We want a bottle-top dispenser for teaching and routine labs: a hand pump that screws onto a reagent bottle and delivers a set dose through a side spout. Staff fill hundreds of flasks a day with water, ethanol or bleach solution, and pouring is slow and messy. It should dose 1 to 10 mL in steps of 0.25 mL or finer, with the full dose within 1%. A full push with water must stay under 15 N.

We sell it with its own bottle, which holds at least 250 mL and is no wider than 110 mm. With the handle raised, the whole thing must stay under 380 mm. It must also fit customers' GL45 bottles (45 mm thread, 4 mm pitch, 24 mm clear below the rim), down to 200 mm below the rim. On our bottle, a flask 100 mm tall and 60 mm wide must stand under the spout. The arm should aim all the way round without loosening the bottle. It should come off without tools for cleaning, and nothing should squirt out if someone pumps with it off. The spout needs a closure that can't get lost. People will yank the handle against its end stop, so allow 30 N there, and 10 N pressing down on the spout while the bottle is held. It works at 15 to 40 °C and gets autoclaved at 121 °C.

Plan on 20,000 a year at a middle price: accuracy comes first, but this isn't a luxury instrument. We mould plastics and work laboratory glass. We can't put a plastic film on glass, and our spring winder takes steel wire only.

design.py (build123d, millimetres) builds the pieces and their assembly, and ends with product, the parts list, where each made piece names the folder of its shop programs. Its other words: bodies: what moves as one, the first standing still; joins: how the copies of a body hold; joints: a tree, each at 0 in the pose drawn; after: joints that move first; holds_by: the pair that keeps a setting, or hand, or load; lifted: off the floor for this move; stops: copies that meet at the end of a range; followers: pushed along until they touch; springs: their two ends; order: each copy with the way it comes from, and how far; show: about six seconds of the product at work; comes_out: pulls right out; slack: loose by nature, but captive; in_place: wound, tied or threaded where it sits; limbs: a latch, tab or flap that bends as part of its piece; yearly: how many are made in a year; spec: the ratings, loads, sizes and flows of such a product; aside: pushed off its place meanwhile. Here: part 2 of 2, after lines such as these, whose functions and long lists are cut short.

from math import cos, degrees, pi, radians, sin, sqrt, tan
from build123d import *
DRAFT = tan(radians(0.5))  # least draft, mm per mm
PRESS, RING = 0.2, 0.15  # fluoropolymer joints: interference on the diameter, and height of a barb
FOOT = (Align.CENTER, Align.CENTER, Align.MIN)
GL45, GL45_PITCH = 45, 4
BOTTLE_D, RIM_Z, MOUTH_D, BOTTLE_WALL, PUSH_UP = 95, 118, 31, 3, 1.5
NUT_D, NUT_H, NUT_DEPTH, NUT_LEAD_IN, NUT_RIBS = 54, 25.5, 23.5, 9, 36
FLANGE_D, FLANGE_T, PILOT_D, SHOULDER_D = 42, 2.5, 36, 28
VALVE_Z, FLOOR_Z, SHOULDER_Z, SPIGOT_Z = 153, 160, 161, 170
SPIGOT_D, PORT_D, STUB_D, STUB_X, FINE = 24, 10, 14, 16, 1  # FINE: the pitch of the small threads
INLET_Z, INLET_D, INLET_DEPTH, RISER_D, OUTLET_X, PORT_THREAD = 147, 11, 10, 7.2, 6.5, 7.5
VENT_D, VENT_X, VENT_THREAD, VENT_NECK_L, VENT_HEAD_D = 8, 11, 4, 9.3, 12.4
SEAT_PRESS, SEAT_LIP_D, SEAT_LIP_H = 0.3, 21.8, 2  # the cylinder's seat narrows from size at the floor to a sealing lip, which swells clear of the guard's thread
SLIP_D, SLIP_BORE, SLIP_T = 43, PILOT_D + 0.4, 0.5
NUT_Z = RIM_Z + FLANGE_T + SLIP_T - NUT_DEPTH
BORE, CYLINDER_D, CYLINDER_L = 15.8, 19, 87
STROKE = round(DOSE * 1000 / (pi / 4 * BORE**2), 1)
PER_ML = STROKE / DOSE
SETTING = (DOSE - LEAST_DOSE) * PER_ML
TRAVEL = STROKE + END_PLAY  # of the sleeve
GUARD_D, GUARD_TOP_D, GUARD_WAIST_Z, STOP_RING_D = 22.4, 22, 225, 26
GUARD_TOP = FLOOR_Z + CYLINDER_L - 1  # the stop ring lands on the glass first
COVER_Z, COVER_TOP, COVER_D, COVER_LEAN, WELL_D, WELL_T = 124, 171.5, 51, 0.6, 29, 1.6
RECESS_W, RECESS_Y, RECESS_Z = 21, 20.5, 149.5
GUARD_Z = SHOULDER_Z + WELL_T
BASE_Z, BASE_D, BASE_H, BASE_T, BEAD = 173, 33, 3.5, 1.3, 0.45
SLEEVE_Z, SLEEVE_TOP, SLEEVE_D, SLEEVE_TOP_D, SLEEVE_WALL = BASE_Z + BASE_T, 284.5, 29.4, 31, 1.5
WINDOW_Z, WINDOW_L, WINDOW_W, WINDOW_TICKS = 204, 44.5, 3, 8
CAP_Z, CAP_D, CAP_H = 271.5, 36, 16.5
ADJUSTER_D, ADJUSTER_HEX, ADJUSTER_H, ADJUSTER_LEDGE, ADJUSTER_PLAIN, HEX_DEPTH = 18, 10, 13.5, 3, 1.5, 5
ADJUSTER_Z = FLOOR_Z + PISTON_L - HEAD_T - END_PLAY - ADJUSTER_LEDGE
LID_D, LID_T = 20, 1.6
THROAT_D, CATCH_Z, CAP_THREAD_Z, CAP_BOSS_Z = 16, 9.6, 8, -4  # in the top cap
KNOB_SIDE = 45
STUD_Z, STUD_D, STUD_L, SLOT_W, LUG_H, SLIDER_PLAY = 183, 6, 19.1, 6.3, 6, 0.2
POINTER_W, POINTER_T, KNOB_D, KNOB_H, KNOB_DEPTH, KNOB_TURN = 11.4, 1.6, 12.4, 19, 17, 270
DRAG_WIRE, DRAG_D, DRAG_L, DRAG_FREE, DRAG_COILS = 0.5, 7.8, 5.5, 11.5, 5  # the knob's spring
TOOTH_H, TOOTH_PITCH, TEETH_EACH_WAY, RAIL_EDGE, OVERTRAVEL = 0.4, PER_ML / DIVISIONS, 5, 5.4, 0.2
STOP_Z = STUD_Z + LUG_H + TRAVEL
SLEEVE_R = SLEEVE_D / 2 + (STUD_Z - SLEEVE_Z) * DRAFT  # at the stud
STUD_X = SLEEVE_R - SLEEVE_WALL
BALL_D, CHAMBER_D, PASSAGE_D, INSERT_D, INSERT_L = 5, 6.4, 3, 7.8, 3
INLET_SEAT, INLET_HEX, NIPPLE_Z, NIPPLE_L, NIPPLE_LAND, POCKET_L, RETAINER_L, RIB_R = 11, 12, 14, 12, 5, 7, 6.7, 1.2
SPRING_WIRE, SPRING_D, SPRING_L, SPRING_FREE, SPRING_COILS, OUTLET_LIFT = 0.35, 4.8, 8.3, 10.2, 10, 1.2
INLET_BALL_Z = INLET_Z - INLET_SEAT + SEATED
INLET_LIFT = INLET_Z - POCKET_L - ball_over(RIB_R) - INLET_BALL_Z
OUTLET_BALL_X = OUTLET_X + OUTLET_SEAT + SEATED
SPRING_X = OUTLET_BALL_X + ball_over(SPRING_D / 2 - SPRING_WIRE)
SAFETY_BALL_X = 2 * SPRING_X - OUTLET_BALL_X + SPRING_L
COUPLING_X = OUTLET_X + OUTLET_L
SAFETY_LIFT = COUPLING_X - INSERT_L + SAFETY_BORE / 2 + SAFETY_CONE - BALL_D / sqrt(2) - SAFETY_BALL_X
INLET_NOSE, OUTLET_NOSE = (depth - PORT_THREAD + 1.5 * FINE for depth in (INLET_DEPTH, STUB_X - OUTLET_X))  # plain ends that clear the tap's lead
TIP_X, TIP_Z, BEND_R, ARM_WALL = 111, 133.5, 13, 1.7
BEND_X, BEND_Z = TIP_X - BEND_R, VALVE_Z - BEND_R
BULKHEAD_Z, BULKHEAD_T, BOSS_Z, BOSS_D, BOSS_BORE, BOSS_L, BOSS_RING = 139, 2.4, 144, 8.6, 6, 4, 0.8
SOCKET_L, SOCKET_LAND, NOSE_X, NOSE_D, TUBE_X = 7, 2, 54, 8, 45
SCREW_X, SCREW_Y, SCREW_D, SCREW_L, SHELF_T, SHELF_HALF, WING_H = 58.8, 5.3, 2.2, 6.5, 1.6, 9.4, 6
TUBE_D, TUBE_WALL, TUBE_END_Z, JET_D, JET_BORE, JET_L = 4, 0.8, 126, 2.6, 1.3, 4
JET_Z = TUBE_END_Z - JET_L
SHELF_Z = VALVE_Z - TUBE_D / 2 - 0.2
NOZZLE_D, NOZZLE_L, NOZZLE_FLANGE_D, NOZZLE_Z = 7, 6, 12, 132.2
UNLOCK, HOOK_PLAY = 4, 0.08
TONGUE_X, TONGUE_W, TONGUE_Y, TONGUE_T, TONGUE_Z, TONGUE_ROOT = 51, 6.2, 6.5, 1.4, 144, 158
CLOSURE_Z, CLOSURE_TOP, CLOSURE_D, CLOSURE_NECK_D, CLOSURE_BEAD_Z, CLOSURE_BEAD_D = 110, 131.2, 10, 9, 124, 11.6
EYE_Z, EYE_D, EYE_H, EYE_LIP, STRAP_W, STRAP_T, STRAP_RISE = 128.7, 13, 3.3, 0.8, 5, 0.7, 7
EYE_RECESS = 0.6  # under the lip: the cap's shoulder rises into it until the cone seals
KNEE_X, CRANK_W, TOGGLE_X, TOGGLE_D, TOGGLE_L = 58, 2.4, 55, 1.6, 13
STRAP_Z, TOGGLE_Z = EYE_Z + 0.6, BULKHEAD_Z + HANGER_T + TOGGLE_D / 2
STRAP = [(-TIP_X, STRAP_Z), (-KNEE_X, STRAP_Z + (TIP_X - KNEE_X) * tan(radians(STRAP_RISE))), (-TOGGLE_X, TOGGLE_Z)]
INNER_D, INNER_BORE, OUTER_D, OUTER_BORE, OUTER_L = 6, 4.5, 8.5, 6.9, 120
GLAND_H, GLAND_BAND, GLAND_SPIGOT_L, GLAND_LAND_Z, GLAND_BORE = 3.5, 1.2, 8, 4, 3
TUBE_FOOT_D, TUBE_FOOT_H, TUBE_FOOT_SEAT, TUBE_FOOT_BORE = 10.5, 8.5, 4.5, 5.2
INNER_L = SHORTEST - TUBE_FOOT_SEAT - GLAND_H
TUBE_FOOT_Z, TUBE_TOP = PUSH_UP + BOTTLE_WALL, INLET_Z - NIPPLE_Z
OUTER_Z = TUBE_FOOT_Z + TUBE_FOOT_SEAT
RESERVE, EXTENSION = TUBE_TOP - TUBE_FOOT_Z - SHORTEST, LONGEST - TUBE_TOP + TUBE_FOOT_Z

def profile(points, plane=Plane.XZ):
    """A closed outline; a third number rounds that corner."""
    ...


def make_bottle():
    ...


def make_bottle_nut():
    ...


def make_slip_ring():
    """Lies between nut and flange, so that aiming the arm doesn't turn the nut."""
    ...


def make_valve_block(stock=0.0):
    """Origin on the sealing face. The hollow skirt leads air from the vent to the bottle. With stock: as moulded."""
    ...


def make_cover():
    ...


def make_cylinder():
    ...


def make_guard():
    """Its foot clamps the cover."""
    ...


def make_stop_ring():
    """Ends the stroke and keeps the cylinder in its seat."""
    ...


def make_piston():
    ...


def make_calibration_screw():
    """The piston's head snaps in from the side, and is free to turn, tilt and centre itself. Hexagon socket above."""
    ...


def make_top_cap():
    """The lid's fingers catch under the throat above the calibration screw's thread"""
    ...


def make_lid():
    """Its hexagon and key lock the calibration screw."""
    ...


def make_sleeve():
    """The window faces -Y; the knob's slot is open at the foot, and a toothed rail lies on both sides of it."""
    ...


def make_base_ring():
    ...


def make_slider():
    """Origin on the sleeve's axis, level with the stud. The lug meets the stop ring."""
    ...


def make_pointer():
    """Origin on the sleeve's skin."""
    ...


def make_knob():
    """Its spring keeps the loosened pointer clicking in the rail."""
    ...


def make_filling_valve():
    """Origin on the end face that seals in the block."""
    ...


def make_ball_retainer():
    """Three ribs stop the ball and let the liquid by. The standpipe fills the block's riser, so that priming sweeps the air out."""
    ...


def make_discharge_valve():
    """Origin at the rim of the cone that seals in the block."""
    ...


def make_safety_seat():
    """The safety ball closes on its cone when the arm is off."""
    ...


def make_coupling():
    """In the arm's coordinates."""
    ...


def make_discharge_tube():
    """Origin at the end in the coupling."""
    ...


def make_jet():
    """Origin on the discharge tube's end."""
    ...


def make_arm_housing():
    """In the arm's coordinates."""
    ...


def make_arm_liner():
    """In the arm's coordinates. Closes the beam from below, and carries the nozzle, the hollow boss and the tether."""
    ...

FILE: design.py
def make_closure_cap():
    """Its cone seals round the jet before its rim lands"""
    top, bead, eye, tip, thread = (z - CLOSURE_Z for z in (CLOSURE_TOP, CLOSURE_BEAD_Z, EYE_Z, JET_Z, NOZZLE_Z - NOZZLE_L - 1))
    r, neck_r, barb = CLOSURE_D / 2, CLOSURE_NECK_D / 2, eye + EYE_RECESS + EYE_LIP + 0.1
    seat = [((JET_D + (TUBE_D - JET_D) * up / JET_L) / 2, tip + up) for up in (2.2, 0.6)]
    with BuildPart() as cap:
        revolve(profile([(0, 0), (2.7, 0, 1), (4, bead - 1.3), (CLOSURE_BEAD_D / 2, bead - 1.1, 0.8), (CLOSURE_BEAD_D / 2, bead + 1.1, 0.6), (r, bead + 1.3), (r, eye - 0.1), (neck_r, eye - 0.1), (neck_r, barb), (r, barb),
                         (r, barb + 0.5), (neck_r, top), (NOZZLE_D / 2, top), (NOZZLE_D / 2, thread), (TUBE_D / 2 + 0.5, thread), *seat, (1.2, 1.8), (0, 1.8)]), Axis.Z)
        with BuildPart(mode=Mode.PRIVATE) as flute:
            with Locations((3.3, 0, 0)):
                Cone(0.9, 0.6, bead - 2, rotation=(0, 5.5, 0), align=FOOT)
        with PolarLocations(0, 6):
            add(flute.part, mode=Mode.SUBTRACT)
    return cap.part


def make_tether():
    """In the arm's coordinates. The cap turns in the eye. The toggle slides and swings on the liner's hanger"""
    r, lip_r, half, neck = EYE_D / 2, CLOSURE_NECK_D / 2 + 0.15, STRAP_W / 2, CRANK_W / 2
    bore_r, lip = lip_r + 0.85, EYE_Z + EYE_RECESS
    with BuildPart() as tether:
        with BuildSketch(Plane.XZ):
            with BuildLine():
                FilletPolyline(STRAP, radius=2)
                offset(amount=STRAP_T / 2)
            make_face()
        extrude(amount=half + 1, both=True)
        extrude(profile([(r - 0.7 - TIP_X, -half), (-KNEE_X - 4, -half), (-KNEE_X - 1, -neck), (0, -neck), (0, neck), (-KNEE_X - 1, neck), (-KNEE_X - 4, half), (r - 0.7 - TIP_X, half)], Plane.XY.offset(EYE_Z)),
                amount=20, dir=(0, 0, 1), mode=Mode.INTERSECT)
        with Locations((-TOGGLE_X, 0, TOGGLE_Z)):
            Cylinder(TOGGLE_D / 2, TOGGLE_L, rotation=(90, 0, 0))
        revolve(profile([(bore_r, EYE_Z), (r, EYE_Z), (r - 0.1, EYE_Z + EYE_H, 0.4), (bore_r, EYE_Z + EYE_H), (bore_r, lip + EYE_LIP), (lip_r, lip + EYE_LIP), (lip_r, lip), (bore_r, lip)],
                        Plane.XZ.shift_origin((-TIP_X, 0, 0))), Axis((-TIP_X, 0, 0), (0, 0, 1)))
    return tether.part


def make_vent_cap():
    """Origin on the shoulder that seats on the block."""
    head, top, r = VENT_NECK_L, VENT_NECK_L + 2.8, VENT_HEAD_D / 2
    with BuildPart() as cap:
        revolve(profile([(2.5, -VENT_THREAD), (VENT_D / 2, -VENT_THREAD), (VENT_D / 2, 0), (PORT_D / 2, 0), (PORT_D / 2, head), (r, head), (r - 0.05, top, 0.8), (0.6, top), (0.6, head), (2.35, head)]), Axis.Z)
        with Locations((0, 0, top)):
            Box(VENT_HEAD_D, 1.6, 2.4, mode=Mode.SUBTRACT)  # coin slot
    return cap.part


def make_inner_tube():
    with BuildPart() as tube:
        Cylinder(INNER_D / 2, INNER_L, align=FOOT)
        Cylinder(INNER_BORE / 2, INNER_L, align=FOOT, mode=Mode.SUBTRACT)
    return tube.part


def make_outer_tube():
    with BuildPart() as tube:
        Cylinder(OUTER_D / 2, OUTER_L, align=FOOT)
        Cylinder(OUTER_BORE / 2, OUTER_L, align=FOOT, mode=Mode.SUBTRACT)
    return tube.part


def make_tube_gland():
    """Origin on the inner section's lower end. Its thin skirt seals and slides in the outer section."""
    band_r, lip_r, spigot_r, bore_r, top = OUTER_BORE / 2 - 0.03, (OUTER_BORE + PRESS) / 2, (INNER_BORE + PRESS) / 2, GLAND_BORE / 2, GLAND_SPIGOT_L
    with BuildPart() as gland:
        revolve(profile([(lip_r - 0.8, -GLAND_H), (lip_r - 0.3, -GLAND_H), (lip_r, 0.7 - GLAND_H), (lip_r, 1 - GLAND_H), (band_r, 1.4 - GLAND_H), (band_r, -GLAND_BAND), (band_r - 0.05, 0), (spigot_r, 0), (spigot_r, 1.5), (spigot_r + RING, 2),
                         (spigot_r, GLAND_LAND_Z), (spigot_r, top - 1.2), (spigot_r - 0.25, top), (bore_r - 0.1, top), (bore_r, -GLAND_BAND), (lip_r - 0.9, -GLAND_BAND)]), Axis.Z)
    return gland.part


def make_tube_foot():
    """Its notches keep the mouth open on the bottle's floor; its seat stops the inner section."""
    r, socket_r = TUBE_FOOT_D / 2, (OUTER_D - PRESS) / 2
    with BuildPart() as foot:
        revolve(profile([(INNER_D / 2 + 0.2, 0), (r - 0.3, 0, 0.6), (r + 0.1, TUBE_FOOT_H), (socket_r + 0.35, TUBE_FOOT_H), (socket_r, TUBE_FOOT_H - 0.7), (socket_r, TUBE_FOOT_SEAT),
                         (TUBE_FOOT_BORE / 2, TUBE_FOOT_SEAT)]), Axis.Z)
        extrude(profile([(-2.2, 0), (2.2, 0), (0, TUBE_FOOT_SEAT - 0.6, 0.6)]), amount=r + 1, both=True, mode=Mode.SUBTRACT)
    return foot.part


def make_ball():
    with BuildPart() as ball:
        Sphere(BALL_D / 2)
    return ball.part


def coil(d, wire, length):
    """A spring's envelope."""
    with BuildPart() as spring:
        Cylinder(d / 2, length, align=FOOT)
        Cylinder(d / 2 - wire, length, align=FOOT, mode=Mode.SUBTRACT)
    return spring.part


def make_valve_spring():
    return coil(SPRING_D, SPRING_WIRE, SPRING_L)


def make_knob_spring():
    return coil(DRAG_D, DRAG_WIRE, DRAG_L)


def make_screw():
    """Pan-head tapping screw."""
    r = SCREW_D / 2
    with BuildPart() as screw:
        revolve(profile([(0, -SCREW_L), (0.2, -SCREW_L), (r, 1.8 - SCREW_L), (r, 0), (2.1, 0), (2.1, 1), (1.4, 1.8), (0, 1.8)]), Axis.Z)
        with Locations((0, 0, 1.8)):
            with PolarLocations(0, 2, angular_range=180):
                Box(2, 0.5, 2, mode=Mode.SUBTRACT)  # cross recess
    return screw.part


if __name__ == "__main__":
    ball, screw = make_ball(), make_screw()
    knob_side, outward, backward = Rot(0, 0, KNOB_SIDE), Rot(0, -90, 0), Rot(0, 90, 0)
    assembly = Compound(children=[
        Location((0, 0, 0)) * make_bottle(),  # Bottle-1
        Location((0, 0, NUT_Z)) * make_bottle_nut(),  # Bottle nut-1
        Location((0, 0, RIM_Z + FLANGE_T)) * make_slip_ring(),  # Slip ring-1
        Location((0, 0, RIM_Z)) * make_valve_block(),  # Valve block-1
        Location((0, 0, COVER_Z)) * make_cover(),  # Cover-1
        Location((0, 0, FLOOR_Z)) * make_cylinder(),  # Cylinder-1
        Location((0, 0, GUARD_Z)) * make_guard(),  # Guard-1
        Location((0, 0, STOP_Z)) * make_stop_ring(),  # Stop ring-1
        Location((0, 0, FLOOR_Z)) * make_piston(),  # Piston-1
        Location((0, 0, ADJUSTER_Z)) * knob_side * make_calibration_screw(),  # Calibration screw-1
        Location((0, 0, CAP_Z)) * knob_side * make_top_cap(),  # Top cap-1
        Location((0, 0, CAP_Z + CAP_H - LID_T)) * knob_side * make_lid(),  # Lid-1
        Location((0, 0, SLEEVE_Z)) * make_sleeve(),  # Sleeve-1
        Location((0, 0, BASE_Z)) * make_base_ring(),  # Base ring-1
        Location((0, 0, STUD_Z)) * knob_side * make_slider(),  # Slider-1
        Location((0, 0, STUD_Z)) * knob_side * Plane.YZ.offset(SLEEVE_R).location * make_pointer(),  # Pointer-1
        Location((0, 0, STUD_Z)) * knob_side * Plane.YZ.offset(SLEEVE_R + POINTER_T).location * make_knob(),  # Knob-1
        Location((0, 0, STUD_Z)) * knob_side * Plane.YZ.offset(SLEEVE_R + POINTER_T).location * make_knob_spring(),  # Knob spring-1
        Location((0, 0, INLET_Z)) * make_filling_valve(),  # Filling valve-1
        Location((0, 0, INLET_Z - POCKET_L)) * make_ball_retainer(),  # Ball retainer-1
        Location((0, 0, INLET_BALL_Z)) * ball,  # Ball-1
        Location((-OUTLET_X, 0, VALVE_Z)) * outward * make_discharge_valve(),  # Discharge valve-1
        Location((-OUTLET_BALL_X, 0, VALVE_Z)) * ball,  # Ball-2
        Location((-SPRING_X, 0, VALVE_Z)) * outward * make_valve_spring(),  # Valve spring-1
        Location((-SAFETY_BALL_X, 0, VALVE_Z)) * ball,  # Ball-3
        Location((INSERT_L - COUPLING_X, 0, VALVE_Z)) * outward * make_safety_seat(),  # Safety seat-1
        Location((0, 0, 0)) * make_coupling(),  # Coupling-1
        Location((-TUBE_X, 0, VALVE_Z)) * make_discharge_tube(),  # Discharge tube-1
        Location((-TIP_X, 0, TUBE_END_Z)) * make_jet(),  # Jet-1
        Location((0, 0, 0)) * make_arm_housing(),  # Arm housing-1
        Location((0, 0, 0)) * make_arm_liner(),  # Arm liner-1
        *[Location((-SCREW_X, y, SHELF_Z - SHELF_T), (180, 0, 0)) * screw for y in (-SCREW_Y, SCREW_Y)],  # Screw
        Location((-TIP_X, 0, CLOSURE_Z)) * make_closure_cap(),  # Closure cap-1
        Location((0, 0, 0)) * make_tether(),  # Tether-1
        Location((STUB_X, 0, VALVE_Z)) * backward * make_vent_cap(),  # Vent cap-1
        Location((0, 0, TUBE_TOP - INNER_L)) * make_inner_tube(),  # Inner filling tube-1
        Location((0, 0, OUTER_Z)) * make_outer_tube(),  # Outer filling tube-1
        Location((0, 0, TUBE_TOP - INNER_L)) * make_tube_gland(),  # Tube gland-1
        Location((0, 0, TUBE_FOOT_Z), (0, 0, -KNOB_SIDE)) * make_tube_foot(),  # Tube foot-1
    ])


def thread(male, d, pitch, start, end):
    """A thread between two points, or two heights on the piece's Z axis."""
    start, end = (p if isinstance(p, tuple) else (0, 0, p) for p in (start, end))
    return {"male": male, "d": d, "pitch": pitch, "from": list(start), "to": list(end)}


def made(folder, material, finish, *threads, **words):
    return {"folder": folder, "material": material, "finish": finish, **({"threads": list(threads)} if threads else {}), **words}


WHITE, GREY, BLACK, RED, NATURAL = "#ececef plastic", "#a9abb0 plastic", "#2c2d30 plastic", "#c8202a plastic", "#f2f2ee plastic"
GLASS, MILKY = "borosilicate glass 3.3", "translucent white plastic"
UP, DOWN, OUT, IN = (0, 0, 1), (0, 0, -1), (-1, 0, 0), (1, 0, 0)
REAR = Vector(cos(radians(KNOB_SIDE)), sin(radians(KNOB_SIDE)), 0)
KNOB_AT = REAR * (SLEEVE_R + POINTER_T + KNOB_H / 2) + (0, 0, STUD_Z)
DRAG_AT = REAR * (SLEEVE_R + POINTER_T) + (0, 0, STUD_Z)
PORT_H = VALVE_Z - RIM_Z
MOUNT_TURN, CLOSURE_TURN, CLOSURE_OFF = 900, 1800, 3420  # off the bottle, off the nozzle, clear of the jet
TONGUES = {"far tongue": 1, "near tongue": -1}
ARM_OFF, HANG = 14, 60  # the arm clear of the valve; the cap swung down
RELEASE = KNOB_TURN / 360 * FINE  # the pointer rides out of the rail's teeth
STRAP_SAG = degrees(CLOSURE_OFF / 360 * FINE / (TIP_X - KNEE_X))

product = {
    "name": "Bottle-top dispenser, 10 mL",
    "yearly": 20000,
    "pieces": {
        "Bottle": made("bottle", GLASS, "clear", thread(True, GL45, GL45_PITCH, RIM_Z - 15, RIM_Z - 1.5)),
        "Bottle nut": made("bottle_nut", "PP", GREY, thread(False, GL45, GL45_PITCH, NUT_LEAD_IN, NUT_DEPTH - FLANGE_T - SLIP_T)),
        "Slip ring": made("slip_ring", "PTFE", NATURAL),
        "Valve block": made("valve_block", "ETFE", NATURAL, thread(True, SPIGOT_D, 1.5, GUARD_Z - RIM_Z, SPIGOT_Z - SEAT_LIP_H - RIM_Z), thread(False, INLET_D, 1, INLET_Z - RIM_Z - INLET_DEPTH, INLET_Z - RIM_Z - INLET_DEPTH + PORT_THREAD),
                            thread(False, PORT_D, 1, (-STUB_X, 0, PORT_H), (PORT_THREAD - STUB_X, 0, PORT_H)), thread(False, VENT_D, 1, (STUB_X, 0, PORT_H), (STUB_X - 4, 0, PORT_H))),
        "Cover": made("cover", "PP", WHITE),
        "Cylinder": made("cylinder", GLASS, "clear"),
        "Guard": made("guard", "PP", BLACK, thread(False, SPIGOT_D, 1.5, 0, SPIGOT_Z - GUARD_Z), thread(True, GUARD_TOP_D, 0.75, STOP_Z - 1 - GUARD_Z, GUARD_TOP - GUARD_Z)),
        "Stop ring": made("stop_ring", "PP-GF30", GREY, thread(False, GUARD_TOP_D, 0.75, 0, FLOOR_Z + CYLINDER_L - STOP_Z)),
        "Piston": made("piston", GLASS, "clear"),
        "Calibration screw": made("calibration_screw", "PP", GREY, thread(True, ADJUSTER_D, 1, ADJUSTER_PLAIN, ADJUSTER_H)),
        "Top cap": made("top_cap", "PP", GREY, thread(False, SLEEVE_TOP_D, 1, 0, SLEEVE_TOP - CAP_Z), thread(False, ADJUSTER_D, 1, CAP_BOSS_Z, CAP_THREAD_Z)),
        "Lid": made("lid", "PP", GREY),
        "Sleeve": made("sleeve", "PP", WHITE, thread(True, SLEEVE_TOP_D, 1, CAP_Z + 1 - SLEEVE_Z, SLEEVE_TOP - SLEEVE_Z)),
        "Base ring": made("base_ring", "PP", GREY),
        "Slider": made("slider", "PPS-GF40", "#5a5c60 plastic", thread(True, STUD_D, 1, (STUD_X + 5, 0, 0), (STUD_X + STUD_L, 0, 0))),
        "Pointer": made("pointer", "PP", RED),
        "Knob": made("knob", "PP", RED, thread(False, STUD_D, 1, DRAG_L, KNOB_DEPTH)),
        "Knob spring": made("knob_spring", "stainless steel 316", "stainless steel"),
        "Filling valve": made("filling_valve", "PFA", NATURAL, thread(True, INLET_D, 1, -INLET_DEPTH - 1, -INLET_NOSE)),
        "Ball retainer": made("ball_retainer", "PFA", NATURAL),
        "Ball": {"bought": "alumina precision ball 5 mm, grade 10", "material": "alumina ceramic", "finish": "white ceramic", "grams": 0.26},
        "Discharge valve": made("discharge_valve", "PFA", NATURAL, thread(True, PORT_D, 1, OUTLET_NOSE, STUB_X - OUTLET_X + 2)),
        "Valve spring": made("valve_spring", "stainless steel 316", "#3a3c3e paint"),
        "Safety seat": made("safety_seat", "PFA", NATURAL),
        "Coupling": made("coupling", "ETFE", WHITE),
        "Discharge tube": made("discharge_tube", "FEP", MILKY),
        "Jet": made("jet", "FEP", MILKY),
        "Arm housing": made("arm_housing", "PP", WHITE),
        "Arm liner": made("arm_liner", "PP", GREY, thread(True, NOZZLE_D, 1, (-TIP_X, 0, NOZZLE_Z - NOZZLE_L), (-TIP_X, 0, NOZZLE_Z))),
        "Screw": {"bought": f"TAPPING {SCREW_D}x{SCREW_L}", "finish": "stainless steel"},
        "Closure cap": made("closure_cap", "PP", RED, thread(False, NOZZLE_D, 1, NOZZLE_Z - NOZZLE_L - 1 - CLOSURE_Z, CLOSURE_TOP - CLOSURE_Z)),
        "Tether": made("tether", "PP", NATURAL, flexible=True),
        "Vent cap": made("vent_cap", "PP", GREY, thread(True, VENT_D, 1, -VENT_THREAD, 0)),
        "Inner filling tube": made("inner_tube", "FEP", MILKY),
        "Outer filling tube": made("outer_tube", "FEP", MILKY),
        "Tube gland": made("tube_gland", "FEP", MILKY),
        "Tube foot": made("tube_foot", "FEP", MILKY),
    },
    "bodies": {
        "bottle": ["Bottle-1"],
        "nut": ["Bottle nut-1", "Slip ring-1"],
        "head": ["Valve block-1", "Cover-1", "Cylinder-1", "Guard-1", "Stop ring-1", "Filling valve-1", "Ball retainer-1", "Discharge valve-1", "Valve spring-1", "Safety seat-1", "Vent cap-1",
                 "Inner filling tube-1", "Tube gland-1"],
        "arm": ["Coupling-1", "Discharge tube-1", "Jet-1", "Arm liner-1", "Screw-1", "Screw-2"],
        "housing": ["Arm housing-1"],
        "tether": ["Tether-1"],
        "telescope": ["Outer filling tube-1", "Tube foot-1"],
        "plunger": ["Sleeve-1", "Base ring-1", "Top cap-1", "Lid-1", "Calibration screw-1", "Piston-1"],
        "slider": ["Slider-1"],
        "pointer": ["Pointer-1", "Knob spring-1"],
        "knob": ["Knob-1"],
        "filling ball": ["Ball-1"],
        "discharge ball": ["Ball-2"],
        "safety ball": ["Ball-3"],
        "closure": ["Closure cap-1"],
    },
    "joins": [
        ["Cylinder-1", "Valve block-1", "press"], ["Ball retainer-1", "Filling valve-1", "press"], ["Safety seat-1", "Discharge valve-1", "press"],
        ["Discharge tube-1", "Coupling-1", "press"], ["Discharge tube-1", "Arm liner-1", "press"], ["Jet-1", "Discharge tube-1", "press"], ["Inner filling tube-1", "Filling valve-1", "press"],
        ["Tube gland-1", "Inner filling tube-1", "press"], ["Tube foot-1", "Outer filling tube-1", "press"], ["Base ring-1", "Sleeve-1", "snap"], ["Lid-1", "Top cap-1", "snap"], ["Piston-1", "Calibration screw-1", "snap"],
    ],
    # Service has no joints: prying out the lid, turning the calibration screw (2 turns down, 1 up), unscrewing top cap, valves and vent cap
    "joints": [
        {"name": "mount", "type": "screw", "on": "bottle", "moves": "nut", "at": [0, 0, RIM_Z], "axis": UP, "pitch": GL45_PITCH, "range": [0, MOUNT_TURN], "comes_out": True},
        {"name": "swivel", "type": "hinge", "on": "nut", "moves": "head", "at": [0, 0, RIM_Z], "axis": UP, "holds_by": ["Slip ring-1", "Valve block-1"]},
        {"name": "stroke", "type": "turn-slide", "on": "head", "moves": "plunger", "at": [0, 0, FLOOR_Z], "axis": UP, "range": [0, TRAVEL], "holds_by": "hand"},
        # Tightened, the pointer sits in the rail's teeth, at steps of 0.2 mL; a higher setting shortens the stroke
        {"name": "volume", "type": "slide", "on": "plunger", "moves": "slider", "at": [0, 0, STUD_Z], "axis": REAR * DRAFT + UP, "range": [-OVERTRAVEL, SETTING + OVERTRAVEL],
         "after": {"lock": KNOB_TURN}, "holds_by": ["Pointer-1", "Sleeve-1"]},
        {"name": "lock", "type": "screw", "on": "slider", "moves": "knob", "at": KNOB_AT, "axis": REAR, "pitch": 1, "range": [0, 360 * (STUD_L - SLEEVE_WALL - POINTER_T)], "comes_out": True},
        {"name": "release", "type": "slide", "on": "slider", "moves": "pointer", "at": KNOB_AT, "axis": REAR, "range": [0, RELEASE], "after": {"lock": KNOB_TURN}, "holds_by": ["Knob-1", "Pointer-1"]},
        # The balls also roll, and the filling ball wanders 0.7 sideways in its chamber
        {"name": "inlet", "type": "slide", "on": "head", "moves": "filling ball", "at": [0, 0, INLET_BALL_Z], "axis": UP, "range": [0, INLET_LIFT], "holds_by": "load"},
        {"name": "outlet", "type": "slide", "on": "head", "moves": "discharge ball", "at": [-OUTLET_BALL_X, 0, VALVE_Z], "axis": OUT, "range": [0, OUTLET_LIFT], "holds_by": "load"},
        {"name": "safety", "type": "slide", "on": "head", "moves": "safety ball", "at": [-SAFETY_BALL_X, 0, VALVE_Z], "axis": OUT, "range": [0, SAFETY_LIFT]},
        # The filling tube also turns on its gland, and is set with the dispenser lifted right out of the bottle
        {"name": "extend", "type": "slide", "on": "head", "moves": "telescope", "at": [0, 0, TUBE_TOP - INNER_L], "axis": DOWN, "range": [-RESERVE, EXTENSION + 2 * GLAND_H], "after": {"mount": MOUNT_TURN},
         "comes_out": True, "lifted": True, "holds_by": ["Tube gland-1", "Outer filling tube-1"]},
        {"name": "pull off", "type": "slide", "on": "head", "moves": "arm", "at": [-COUPLING_X, 0, VALVE_Z], "axis": OUT, "range": [0, ARM_OFF], "after": {"unlock": UNLOCK}, "comes_out": True,
         "holds_by": ["Coupling-1", "Discharge valve-1"]},
        {"name": "unlock", "type": "slide", "on": "arm", "moves": "housing", "at": [-TONGUE_X, 0, VALVE_Z], "axis": UP, "range": [0, UNLOCK], "holds_by": ["Arm housing-1", "Coupling-1"]},
        # The cap is screwed on the liner's nozzle; past five turns it is drawn straight off the jet. Let go, it swings down on the tether's toggle, clear of the jet
        {"name": "hang", "type": "hinge", "on": "arm", "moves": "tether", "at": [-TOGGLE_X, 0, TOGGLE_Z], "axis": [0, -1, 0], "after": {"uncap": CLOSURE_OFF, "strap": STRAP_SAG}, "slack": True},
        {"name": "uncap", "type": "screw", "on": "tether", "moves": "closure", "at": [-TIP_X, 0, NOZZLE_Z], "axis": DOWN, "pitch": 1, "range": [0, CLOSURE_OFF], "comes_out": True},
    ],
    "stops": [
        {"joint": "stroke.slide", "at": 0, "between": ["Piston-1", "Valve block-1"]}, {"joint": "stroke.slide", "at": TRAVEL, "between": ["Slider-1", "Stop ring-1"]},
        {"joint": "volume", "at": -OVERTRAVEL, "between": ["Slider-1", "Base ring-1"]}, {"joint": "volume", "at": SETTING + OVERTRAVEL, "between": ["Slider-1", "Sleeve-1"]},
        {"joint": "lock", "at": 0, "between": ["Knob-1", "Pointer-1"]},
        {"joint": "release", "at": 0, "between": ["Pointer-1", "Sleeve-1"]}, {"joint": "release", "at": RELEASE, "between": ["Pointer-1", "Knob-1"]},
        {"joint": "inlet", "at": 0, "between": ["Ball-1", "Filling valve-1"]}, {"joint": "inlet", "at": INLET_LIFT, "between": ["Ball-1", "Ball retainer-1"]},
        {"joint": "outlet", "at": 0, "between": ["Ball-2", "Discharge valve-1"]},
        {"joint": "safety", "at": SAFETY_LIFT, "between": ["Ball-3", "Safety seat-1"]},
        {"joint": "extend", "at": -RESERVE, "between": ["Tube foot-1", "Tube gland-1"]},
        {"joint": "pull off", "at": 0, "between": ["Coupling-1", "Discharge valve-1"]},
        {"joint": "unlock", "at": 0, "between": ["Arm housing-1", "Arm liner-1"]}, {"joint": "unlock", "at": UNLOCK, "between": ["far tongue", "Coupling-1"]},
        {"joint": "uncap", "at": 0, "between": ["Closure cap-1", "Jet-1"]},
    ],
    "followers": [{"joint": "safety", "between": ["Ball-3", "Coupling-1"], "toward": 1}, {"joint": "release", "between": ["Pointer-1", "Sleeve-1"], "toward": -1},
                  *[{"joint": name, "between": [name, "Coupling-1"], "toward": -1} for name in TONGUES]],
    "springs": [{"copy": "Valve spring-1", "from": ["discharge ball", [-SPRING_X, 0, VALVE_Z]], "to": ["safety ball", [-SPRING_X - SPRING_L, 0, VALVE_Z]]},
                {"copy": "Knob spring-1", "from": ["pointer", DRAG_AT], "to": ["knob", DRAG_AT + REAR * DRAG_L]}],
    "limbs": [{"name": "strap", "of": "Tether-1", "box": [[-TIP_X - EYE_D, -EYE_D, EYE_Z - 1], [-KNEE_X, EYE_D, BULKHEAD_Z]], "at": [-KNEE_X, 0, EYE_Z - 3], "axis": [0, -1, 0], "range": [0, STRAP_SAG],
               "after": {"uncap": CLOSURE_OFF}},
              *[{"name": name, "of": "Arm housing-1", "box": [[-TONGUE_X - TONGUE_W, min(side * 5, side * 9), TONGUE_Z - 1], [TONGUE_W - TONGUE_X, max(side * 5, side * 9), TONGUE_ROOT]],
                 "at": [-TONGUE_X, side * (TONGUE_Y + TONGUE_T / 2), TONGUE_ROOT], "axis": [side, 0, 0], "range": [0, 3.2]} for name, side in TONGUES.items()]],
    "order": [
        {"put": ["Bottle-1"]},
        {"group": "dispenser", "steps": [
            {"put": ["Coupling-1"]},
            {"put": ["Discharge tube-1"], "from": OUT, "travel": 20},
            {"put": ["Arm liner-1"], "from": DOWN, "travel": 40},
            {"put": ["Screw-1", "Screw-2"], "from": DOWN, "travel": 30},
            {"put": ["Jet-1"], "from": DOWN, "travel": 6},
            {"put": ["Arm housing-1"], "from": UP, "travel": 45},
            {"group": "head", "steps": [
                {"put": ["Valve block-1"]},
                {"put": ["Cylinder-1"], "from": UP, "travel": 15},
                {"group": "filling valve", "steps": [{"put": ["Filling valve-1"]}, {"put": ["Ball-1"], "from": UP, "travel": 16}, {"put": ["Ball retainer-1"], "from": UP, "travel": 10}]},
                {"put": ["@filling valve"], "from": DOWN, "travel": 45},
                {"put": ["Slip ring-1"], "from": UP, "travel": 130},
                {"put": ["Bottle nut-1"], "from": UP, "travel": 155},
                {"put": ["Cover-1"], "from": UP, "travel": 130},
                {"put": ["Guard-1"], "from": UP, "travel": 90},
                {"group": "discharge valve", "steps": [{"put": ["Discharge valve-1"]}, {"put": ["Ball-2"], "from": OUT, "travel": 22}, {"put": ["Valve spring-1"], "from": OUT, "travel": 18},
                                                       {"put": ["Ball-3"], "from": OUT, "travel": 12}, {"put": ["Safety seat-1"], "from": OUT, "travel": 6}]},
                {"put": ["@discharge valve"], "from": OUT, "travel": 25},
                {"put": ["Vent cap-1"], "from": IN, "travel": 18},
            ]},
            {"put": ["@head"], "from": IN, "travel": 25, "aside": {"Arm housing-1": [0, 0, UNLOCK]}},  # head and arm are pushed together with the housing raised
            {"put": ["Tether-1"], "in_place": "threaded"},  # the cap is snapped into the eye before it is screwed on
            {"put": ["Closure cap-1"], "from": DOWN, "travel": 15},
            {"group": "sleeve", "steps": [{"put": ["Sleeve-1"]}, {"put": ["Slider-1"], "from": DOWN, "travel": 18}, {"put": ["Base ring-1"], "from": DOWN, "travel": 6},
                                          {"put": ["Pointer-1"], "from": REAR, "travel": 20}, {"put": ["Knob spring-1"], "from": REAR, "travel": 18}, {"put": ["Knob-1"], "from": REAR, "travel": 18}]},
            {"put": ["@sleeve"], "from": UP, "travel": 80},
            {"put": ["Stop ring-1"], "from": UP, "travel": 50},
            {"group": "piston", "steps": [{"put": ["Calibration screw-1"]}, {"put": ["Piston-1"], "from": REAR, "travel": 18}, {"put": ["Top cap-1"], "from": UP, "travel": 15}]},
            {"put": ["@piston"], "from": UP, "travel": 130},
            {"put": ["Lid-1"], "from": UP, "travel": 15},
            {"put": ["Inner filling tube-1"], "from": DOWN, "travel": 40},
            {"put": ["Tube gland-1"], "from": DOWN, "travel": 10},
            {"group": "telescope", "steps": [{"put": ["Outer filling tube-1"]}, {"put": ["Tube foot-1"], "from": DOWN, "travel": 8}]},
            {"put": ["@telescope"], "from": DOWN, "travel": 125},
        ]},
        {"put": ["@dispenser"], "from": UP, "travel": 120},
    ],
    "show": [
        {"move": {"uncap": CLOSURE_OFF, "strap": STRAP_SAG}, "seconds": 1},
        {"move": {"hang": HANG}, "seconds": 0.5},
        {"move": {"stroke.slide": TRAVEL, "inlet": INLET_LIFT}, "seconds": 2},
        {"move": {"inlet": 0, "outlet": OUTLET_LIFT}, "seconds": 0.2},
        {"move": {"stroke.slide": 0}, "seconds": 2},
        {"move": {"outlet": 0, "lock": KNOB_TURN}, "seconds": 0.5},
        {"move": {"volume": 5 * PER_ML}, "seconds": 0.8},
    ],
    "spec": {
        "size": [TIP_X + EYE_D / 2 + BOTTLE_D / 2, BOTTLE_D, CAP_Z + CAP_H],
        "mates": [["Bottle nut-1", "GL45 cap"], ["Bottle-1", "GL45 neck"]],
        "wetted": ["Bottle-1", "Tube foot-1", "Outer filling tube-1", "Tube gland-1", "Inner filling tube-1", "Filling valve-1", "Ball retainer-1", "Ball-1", "Ball-2", "Ball-3", "Valve block-1", "Cylinder-1", "Piston-1",
                   "Discharge valve-1", "Valve spring-1", "Safety seat-1", "Coupling-1", "Discharge tube-1", "Jet-1", "Closure cap-1"],
        "meets": ["water", "ethanol", "bleach", "autoclave"], "range_c": [15, 121], "bar": 1,  # it doses at 15 to 40; 121 is the autoclave
        "work": [{"drive": "stroke.slide", "by": "hand", "out": "stroke.slide", "travel": STROKE, "newtons": 15}],
        "loads": [{"joint": "stroke.slide", "newtons": 30}, {"in": "Cylinder-1", "bar": 1}, {"on": "Arm housing-1", "newtons": 10, "way": DOWN, "at": [-BEND_X, 0, VALVE_Z + 4.7]}],
        "flows": [{"of": "water", "bar": 1, "in": [0, 0, TUBE_FOOT_Z + 10], "out": [-TIP_X, 0, JET_Z + 2], "open": {"inlet": INLET_LIFT, "outlet": OUTLET_LIFT, "stroke.slide": 10, "uncap": CLOSURE_OFF, "strap": STRAP_SAG, "hang": HANG},
                   "shut": {"inlet": 0, "outlet": 0}}],

        "acts": [
            {"act": "draw out the filling tube", "joint": "extend", "from": 0, "to": EXTENSION, "grip": "Outer filling tube-1", "at": [0, -OUTER_D / 2, TUBE_FOOT_Z + 30], "hold": "Cover-1",
             "by": [["Tube gland-1", "Outer filling tube-1"]], "curve": [[0, 20], [2, 16], [EXTENSION, 16]], "source": "worked"},
            {"act": "screw cap", "joint": "mount", "from": MOUNT_TURN, "to": 0, "grip": "Bottle nut-1", "at": [0, -NUT_D / 2, NUT_Z + NUT_H / 2], "hold": "Bottle-1",
             "by": [["Bottle nut-1", "Bottle-1"], ["Valve block-1", "Bottle-1"]], "curve": [[MOUNT_TURN, 20], [40, 40], [0, 1500]], "source": "context notes: 1 to 2 N m"},
            {"act": "aim the arm", "joint": "swivel", "from": 0, "to": 360, "grip": "Cover-1", "at": [0, -RECESS_Y, RECESS_Z + 10], "hold": "Bottle-1",
             "by": [["Valve block-1", "Slip ring-1"], ["Valve block-1", "Bottle-1"]], "curve": [[0, 1100], [5, 950], [360, 950]], "source": "worked"},
            {"act": "loosen the volume knob", "joint": "lock", "from": 0, "to": KNOB_TURN, "grip": "Knob-1", "at": KNOB_AT + (0, 0, KNOB_D / 2), "hold": "Sleeve-1",
             "by": [["Knob-1", "Pointer-1"], ["Knob-1", "Slider-1"]], "curve": [[0, 120], [30, 5], [KNOB_TURN, 3]], "source": "context notes: 3/4 turn; torque worked"},
            {"act": "slide the pointer", "joint": "volume", "from": 0, "to": SETTING, "grip": "Knob-1", "at": KNOB_AT, "hold": "Sleeve-1",
             "by": [["Pointer-1", "Sleeve-1"], "Knob spring-1"], "curve": [[0, 2.5], [SETTING, 2.5]], "source": "worked"},
            {"act": "tighten the volume knob", "joint": "lock", "from": KNOB_TURN, "to": 0, "grip": "Knob-1", "at": KNOB_AT + (0, 0, KNOB_D / 2), "hold": "Sleeve-1",
             "by": [["Knob-1", "Pointer-1"], ["Knob-1", "Slider-1"]], "curve": [[KNOB_TURN, 3], [30, 5], [0, 150]], "source": "worked"},
            {"act": "unscrew the closure cap", "joint": "uncap", "from": 0, "to": CLOSURE_TURN, "grip": "Closure cap-1", "at": [-TIP_X, -CLOSURE_BEAD_D / 2, CLOSURE_BEAD_Z], "hold": "Arm housing-1",
             "by": [["Closure cap-1", "Jet-1"], ["Closure cap-1", "Arm liner-1"]], "curve": [[0, 25], [40, 4], [CLOSURE_TURN, 2]], "source": "worked"},
            {"act": "prime", "joint": "stroke.slide", "from": 0, "to": 20, "grip": "Sleeve-1", "at": [0, -SLEEVE_R, WINDOW_Z + 30], "hold": "Bottle-1",
             "by": ["suction", "liquid film"], "curve": [[0, 1.5], [2, 1], [20, 1]], "source": "context notes: 5 to 20 mm; force worked"},
            {"act": "fill", "joint": "stroke.slide", "from": 0, "to": STROKE, "grip": "Sleeve-1", "at": [0, -SLEEVE_R, WINDOW_Z + 30], "hold": "Bottle-1",
             "by": ["suction", "liquid film"], "curve": [[0, 2], [2, 1.5], [STROKE - 0.5, 1.5], [STROKE, 5]], "source": "worked"},
            {"act": "dispense", "joint": "stroke.slide", "from": STROKE, "to": 0, "grip": "Top cap-1", "at": [0, -CAP_D / 2 + 5, CAP_Z + CAP_H], "hold": "Bottle-1",
             "by": ["back pressure", "liquid film"], "curve": [[STROKE, 5], [STROKE - 1, 7], [0.5, 7], [0, 10]], "source": "worked"},
            {"act": "screw on the closure cap", "joint": "uncap", "from": CLOSURE_TURN, "to": 0, "grip": "Closure cap-1", "at": [-TIP_X, -CLOSURE_BEAD_D / 2, CLOSURE_BEAD_Z], "hold": "Arm housing-1",
             "by": [["Closure cap-1", "Jet-1"], ["Closure cap-1", "Arm liner-1"]], "curve": [[CLOSURE_TURN, 2], [40, 4], [0, 40]], "source": "worked"},
            {"act": "pull off the arm", "joint": "pull off", "from": 0, "to": ARM_OFF, "grip": "Arm housing-1", "at": [-TONGUE_X, -13.7, VALVE_Z - 5], "hold": "Cover-1",
             "by": [["Coupling-1", "Discharge valve-1"]], "curve": [[0, 45], [SOCKET_LAND, 2], [ARM_OFF, 0]], "source": "worked"},
        ],
    },
}
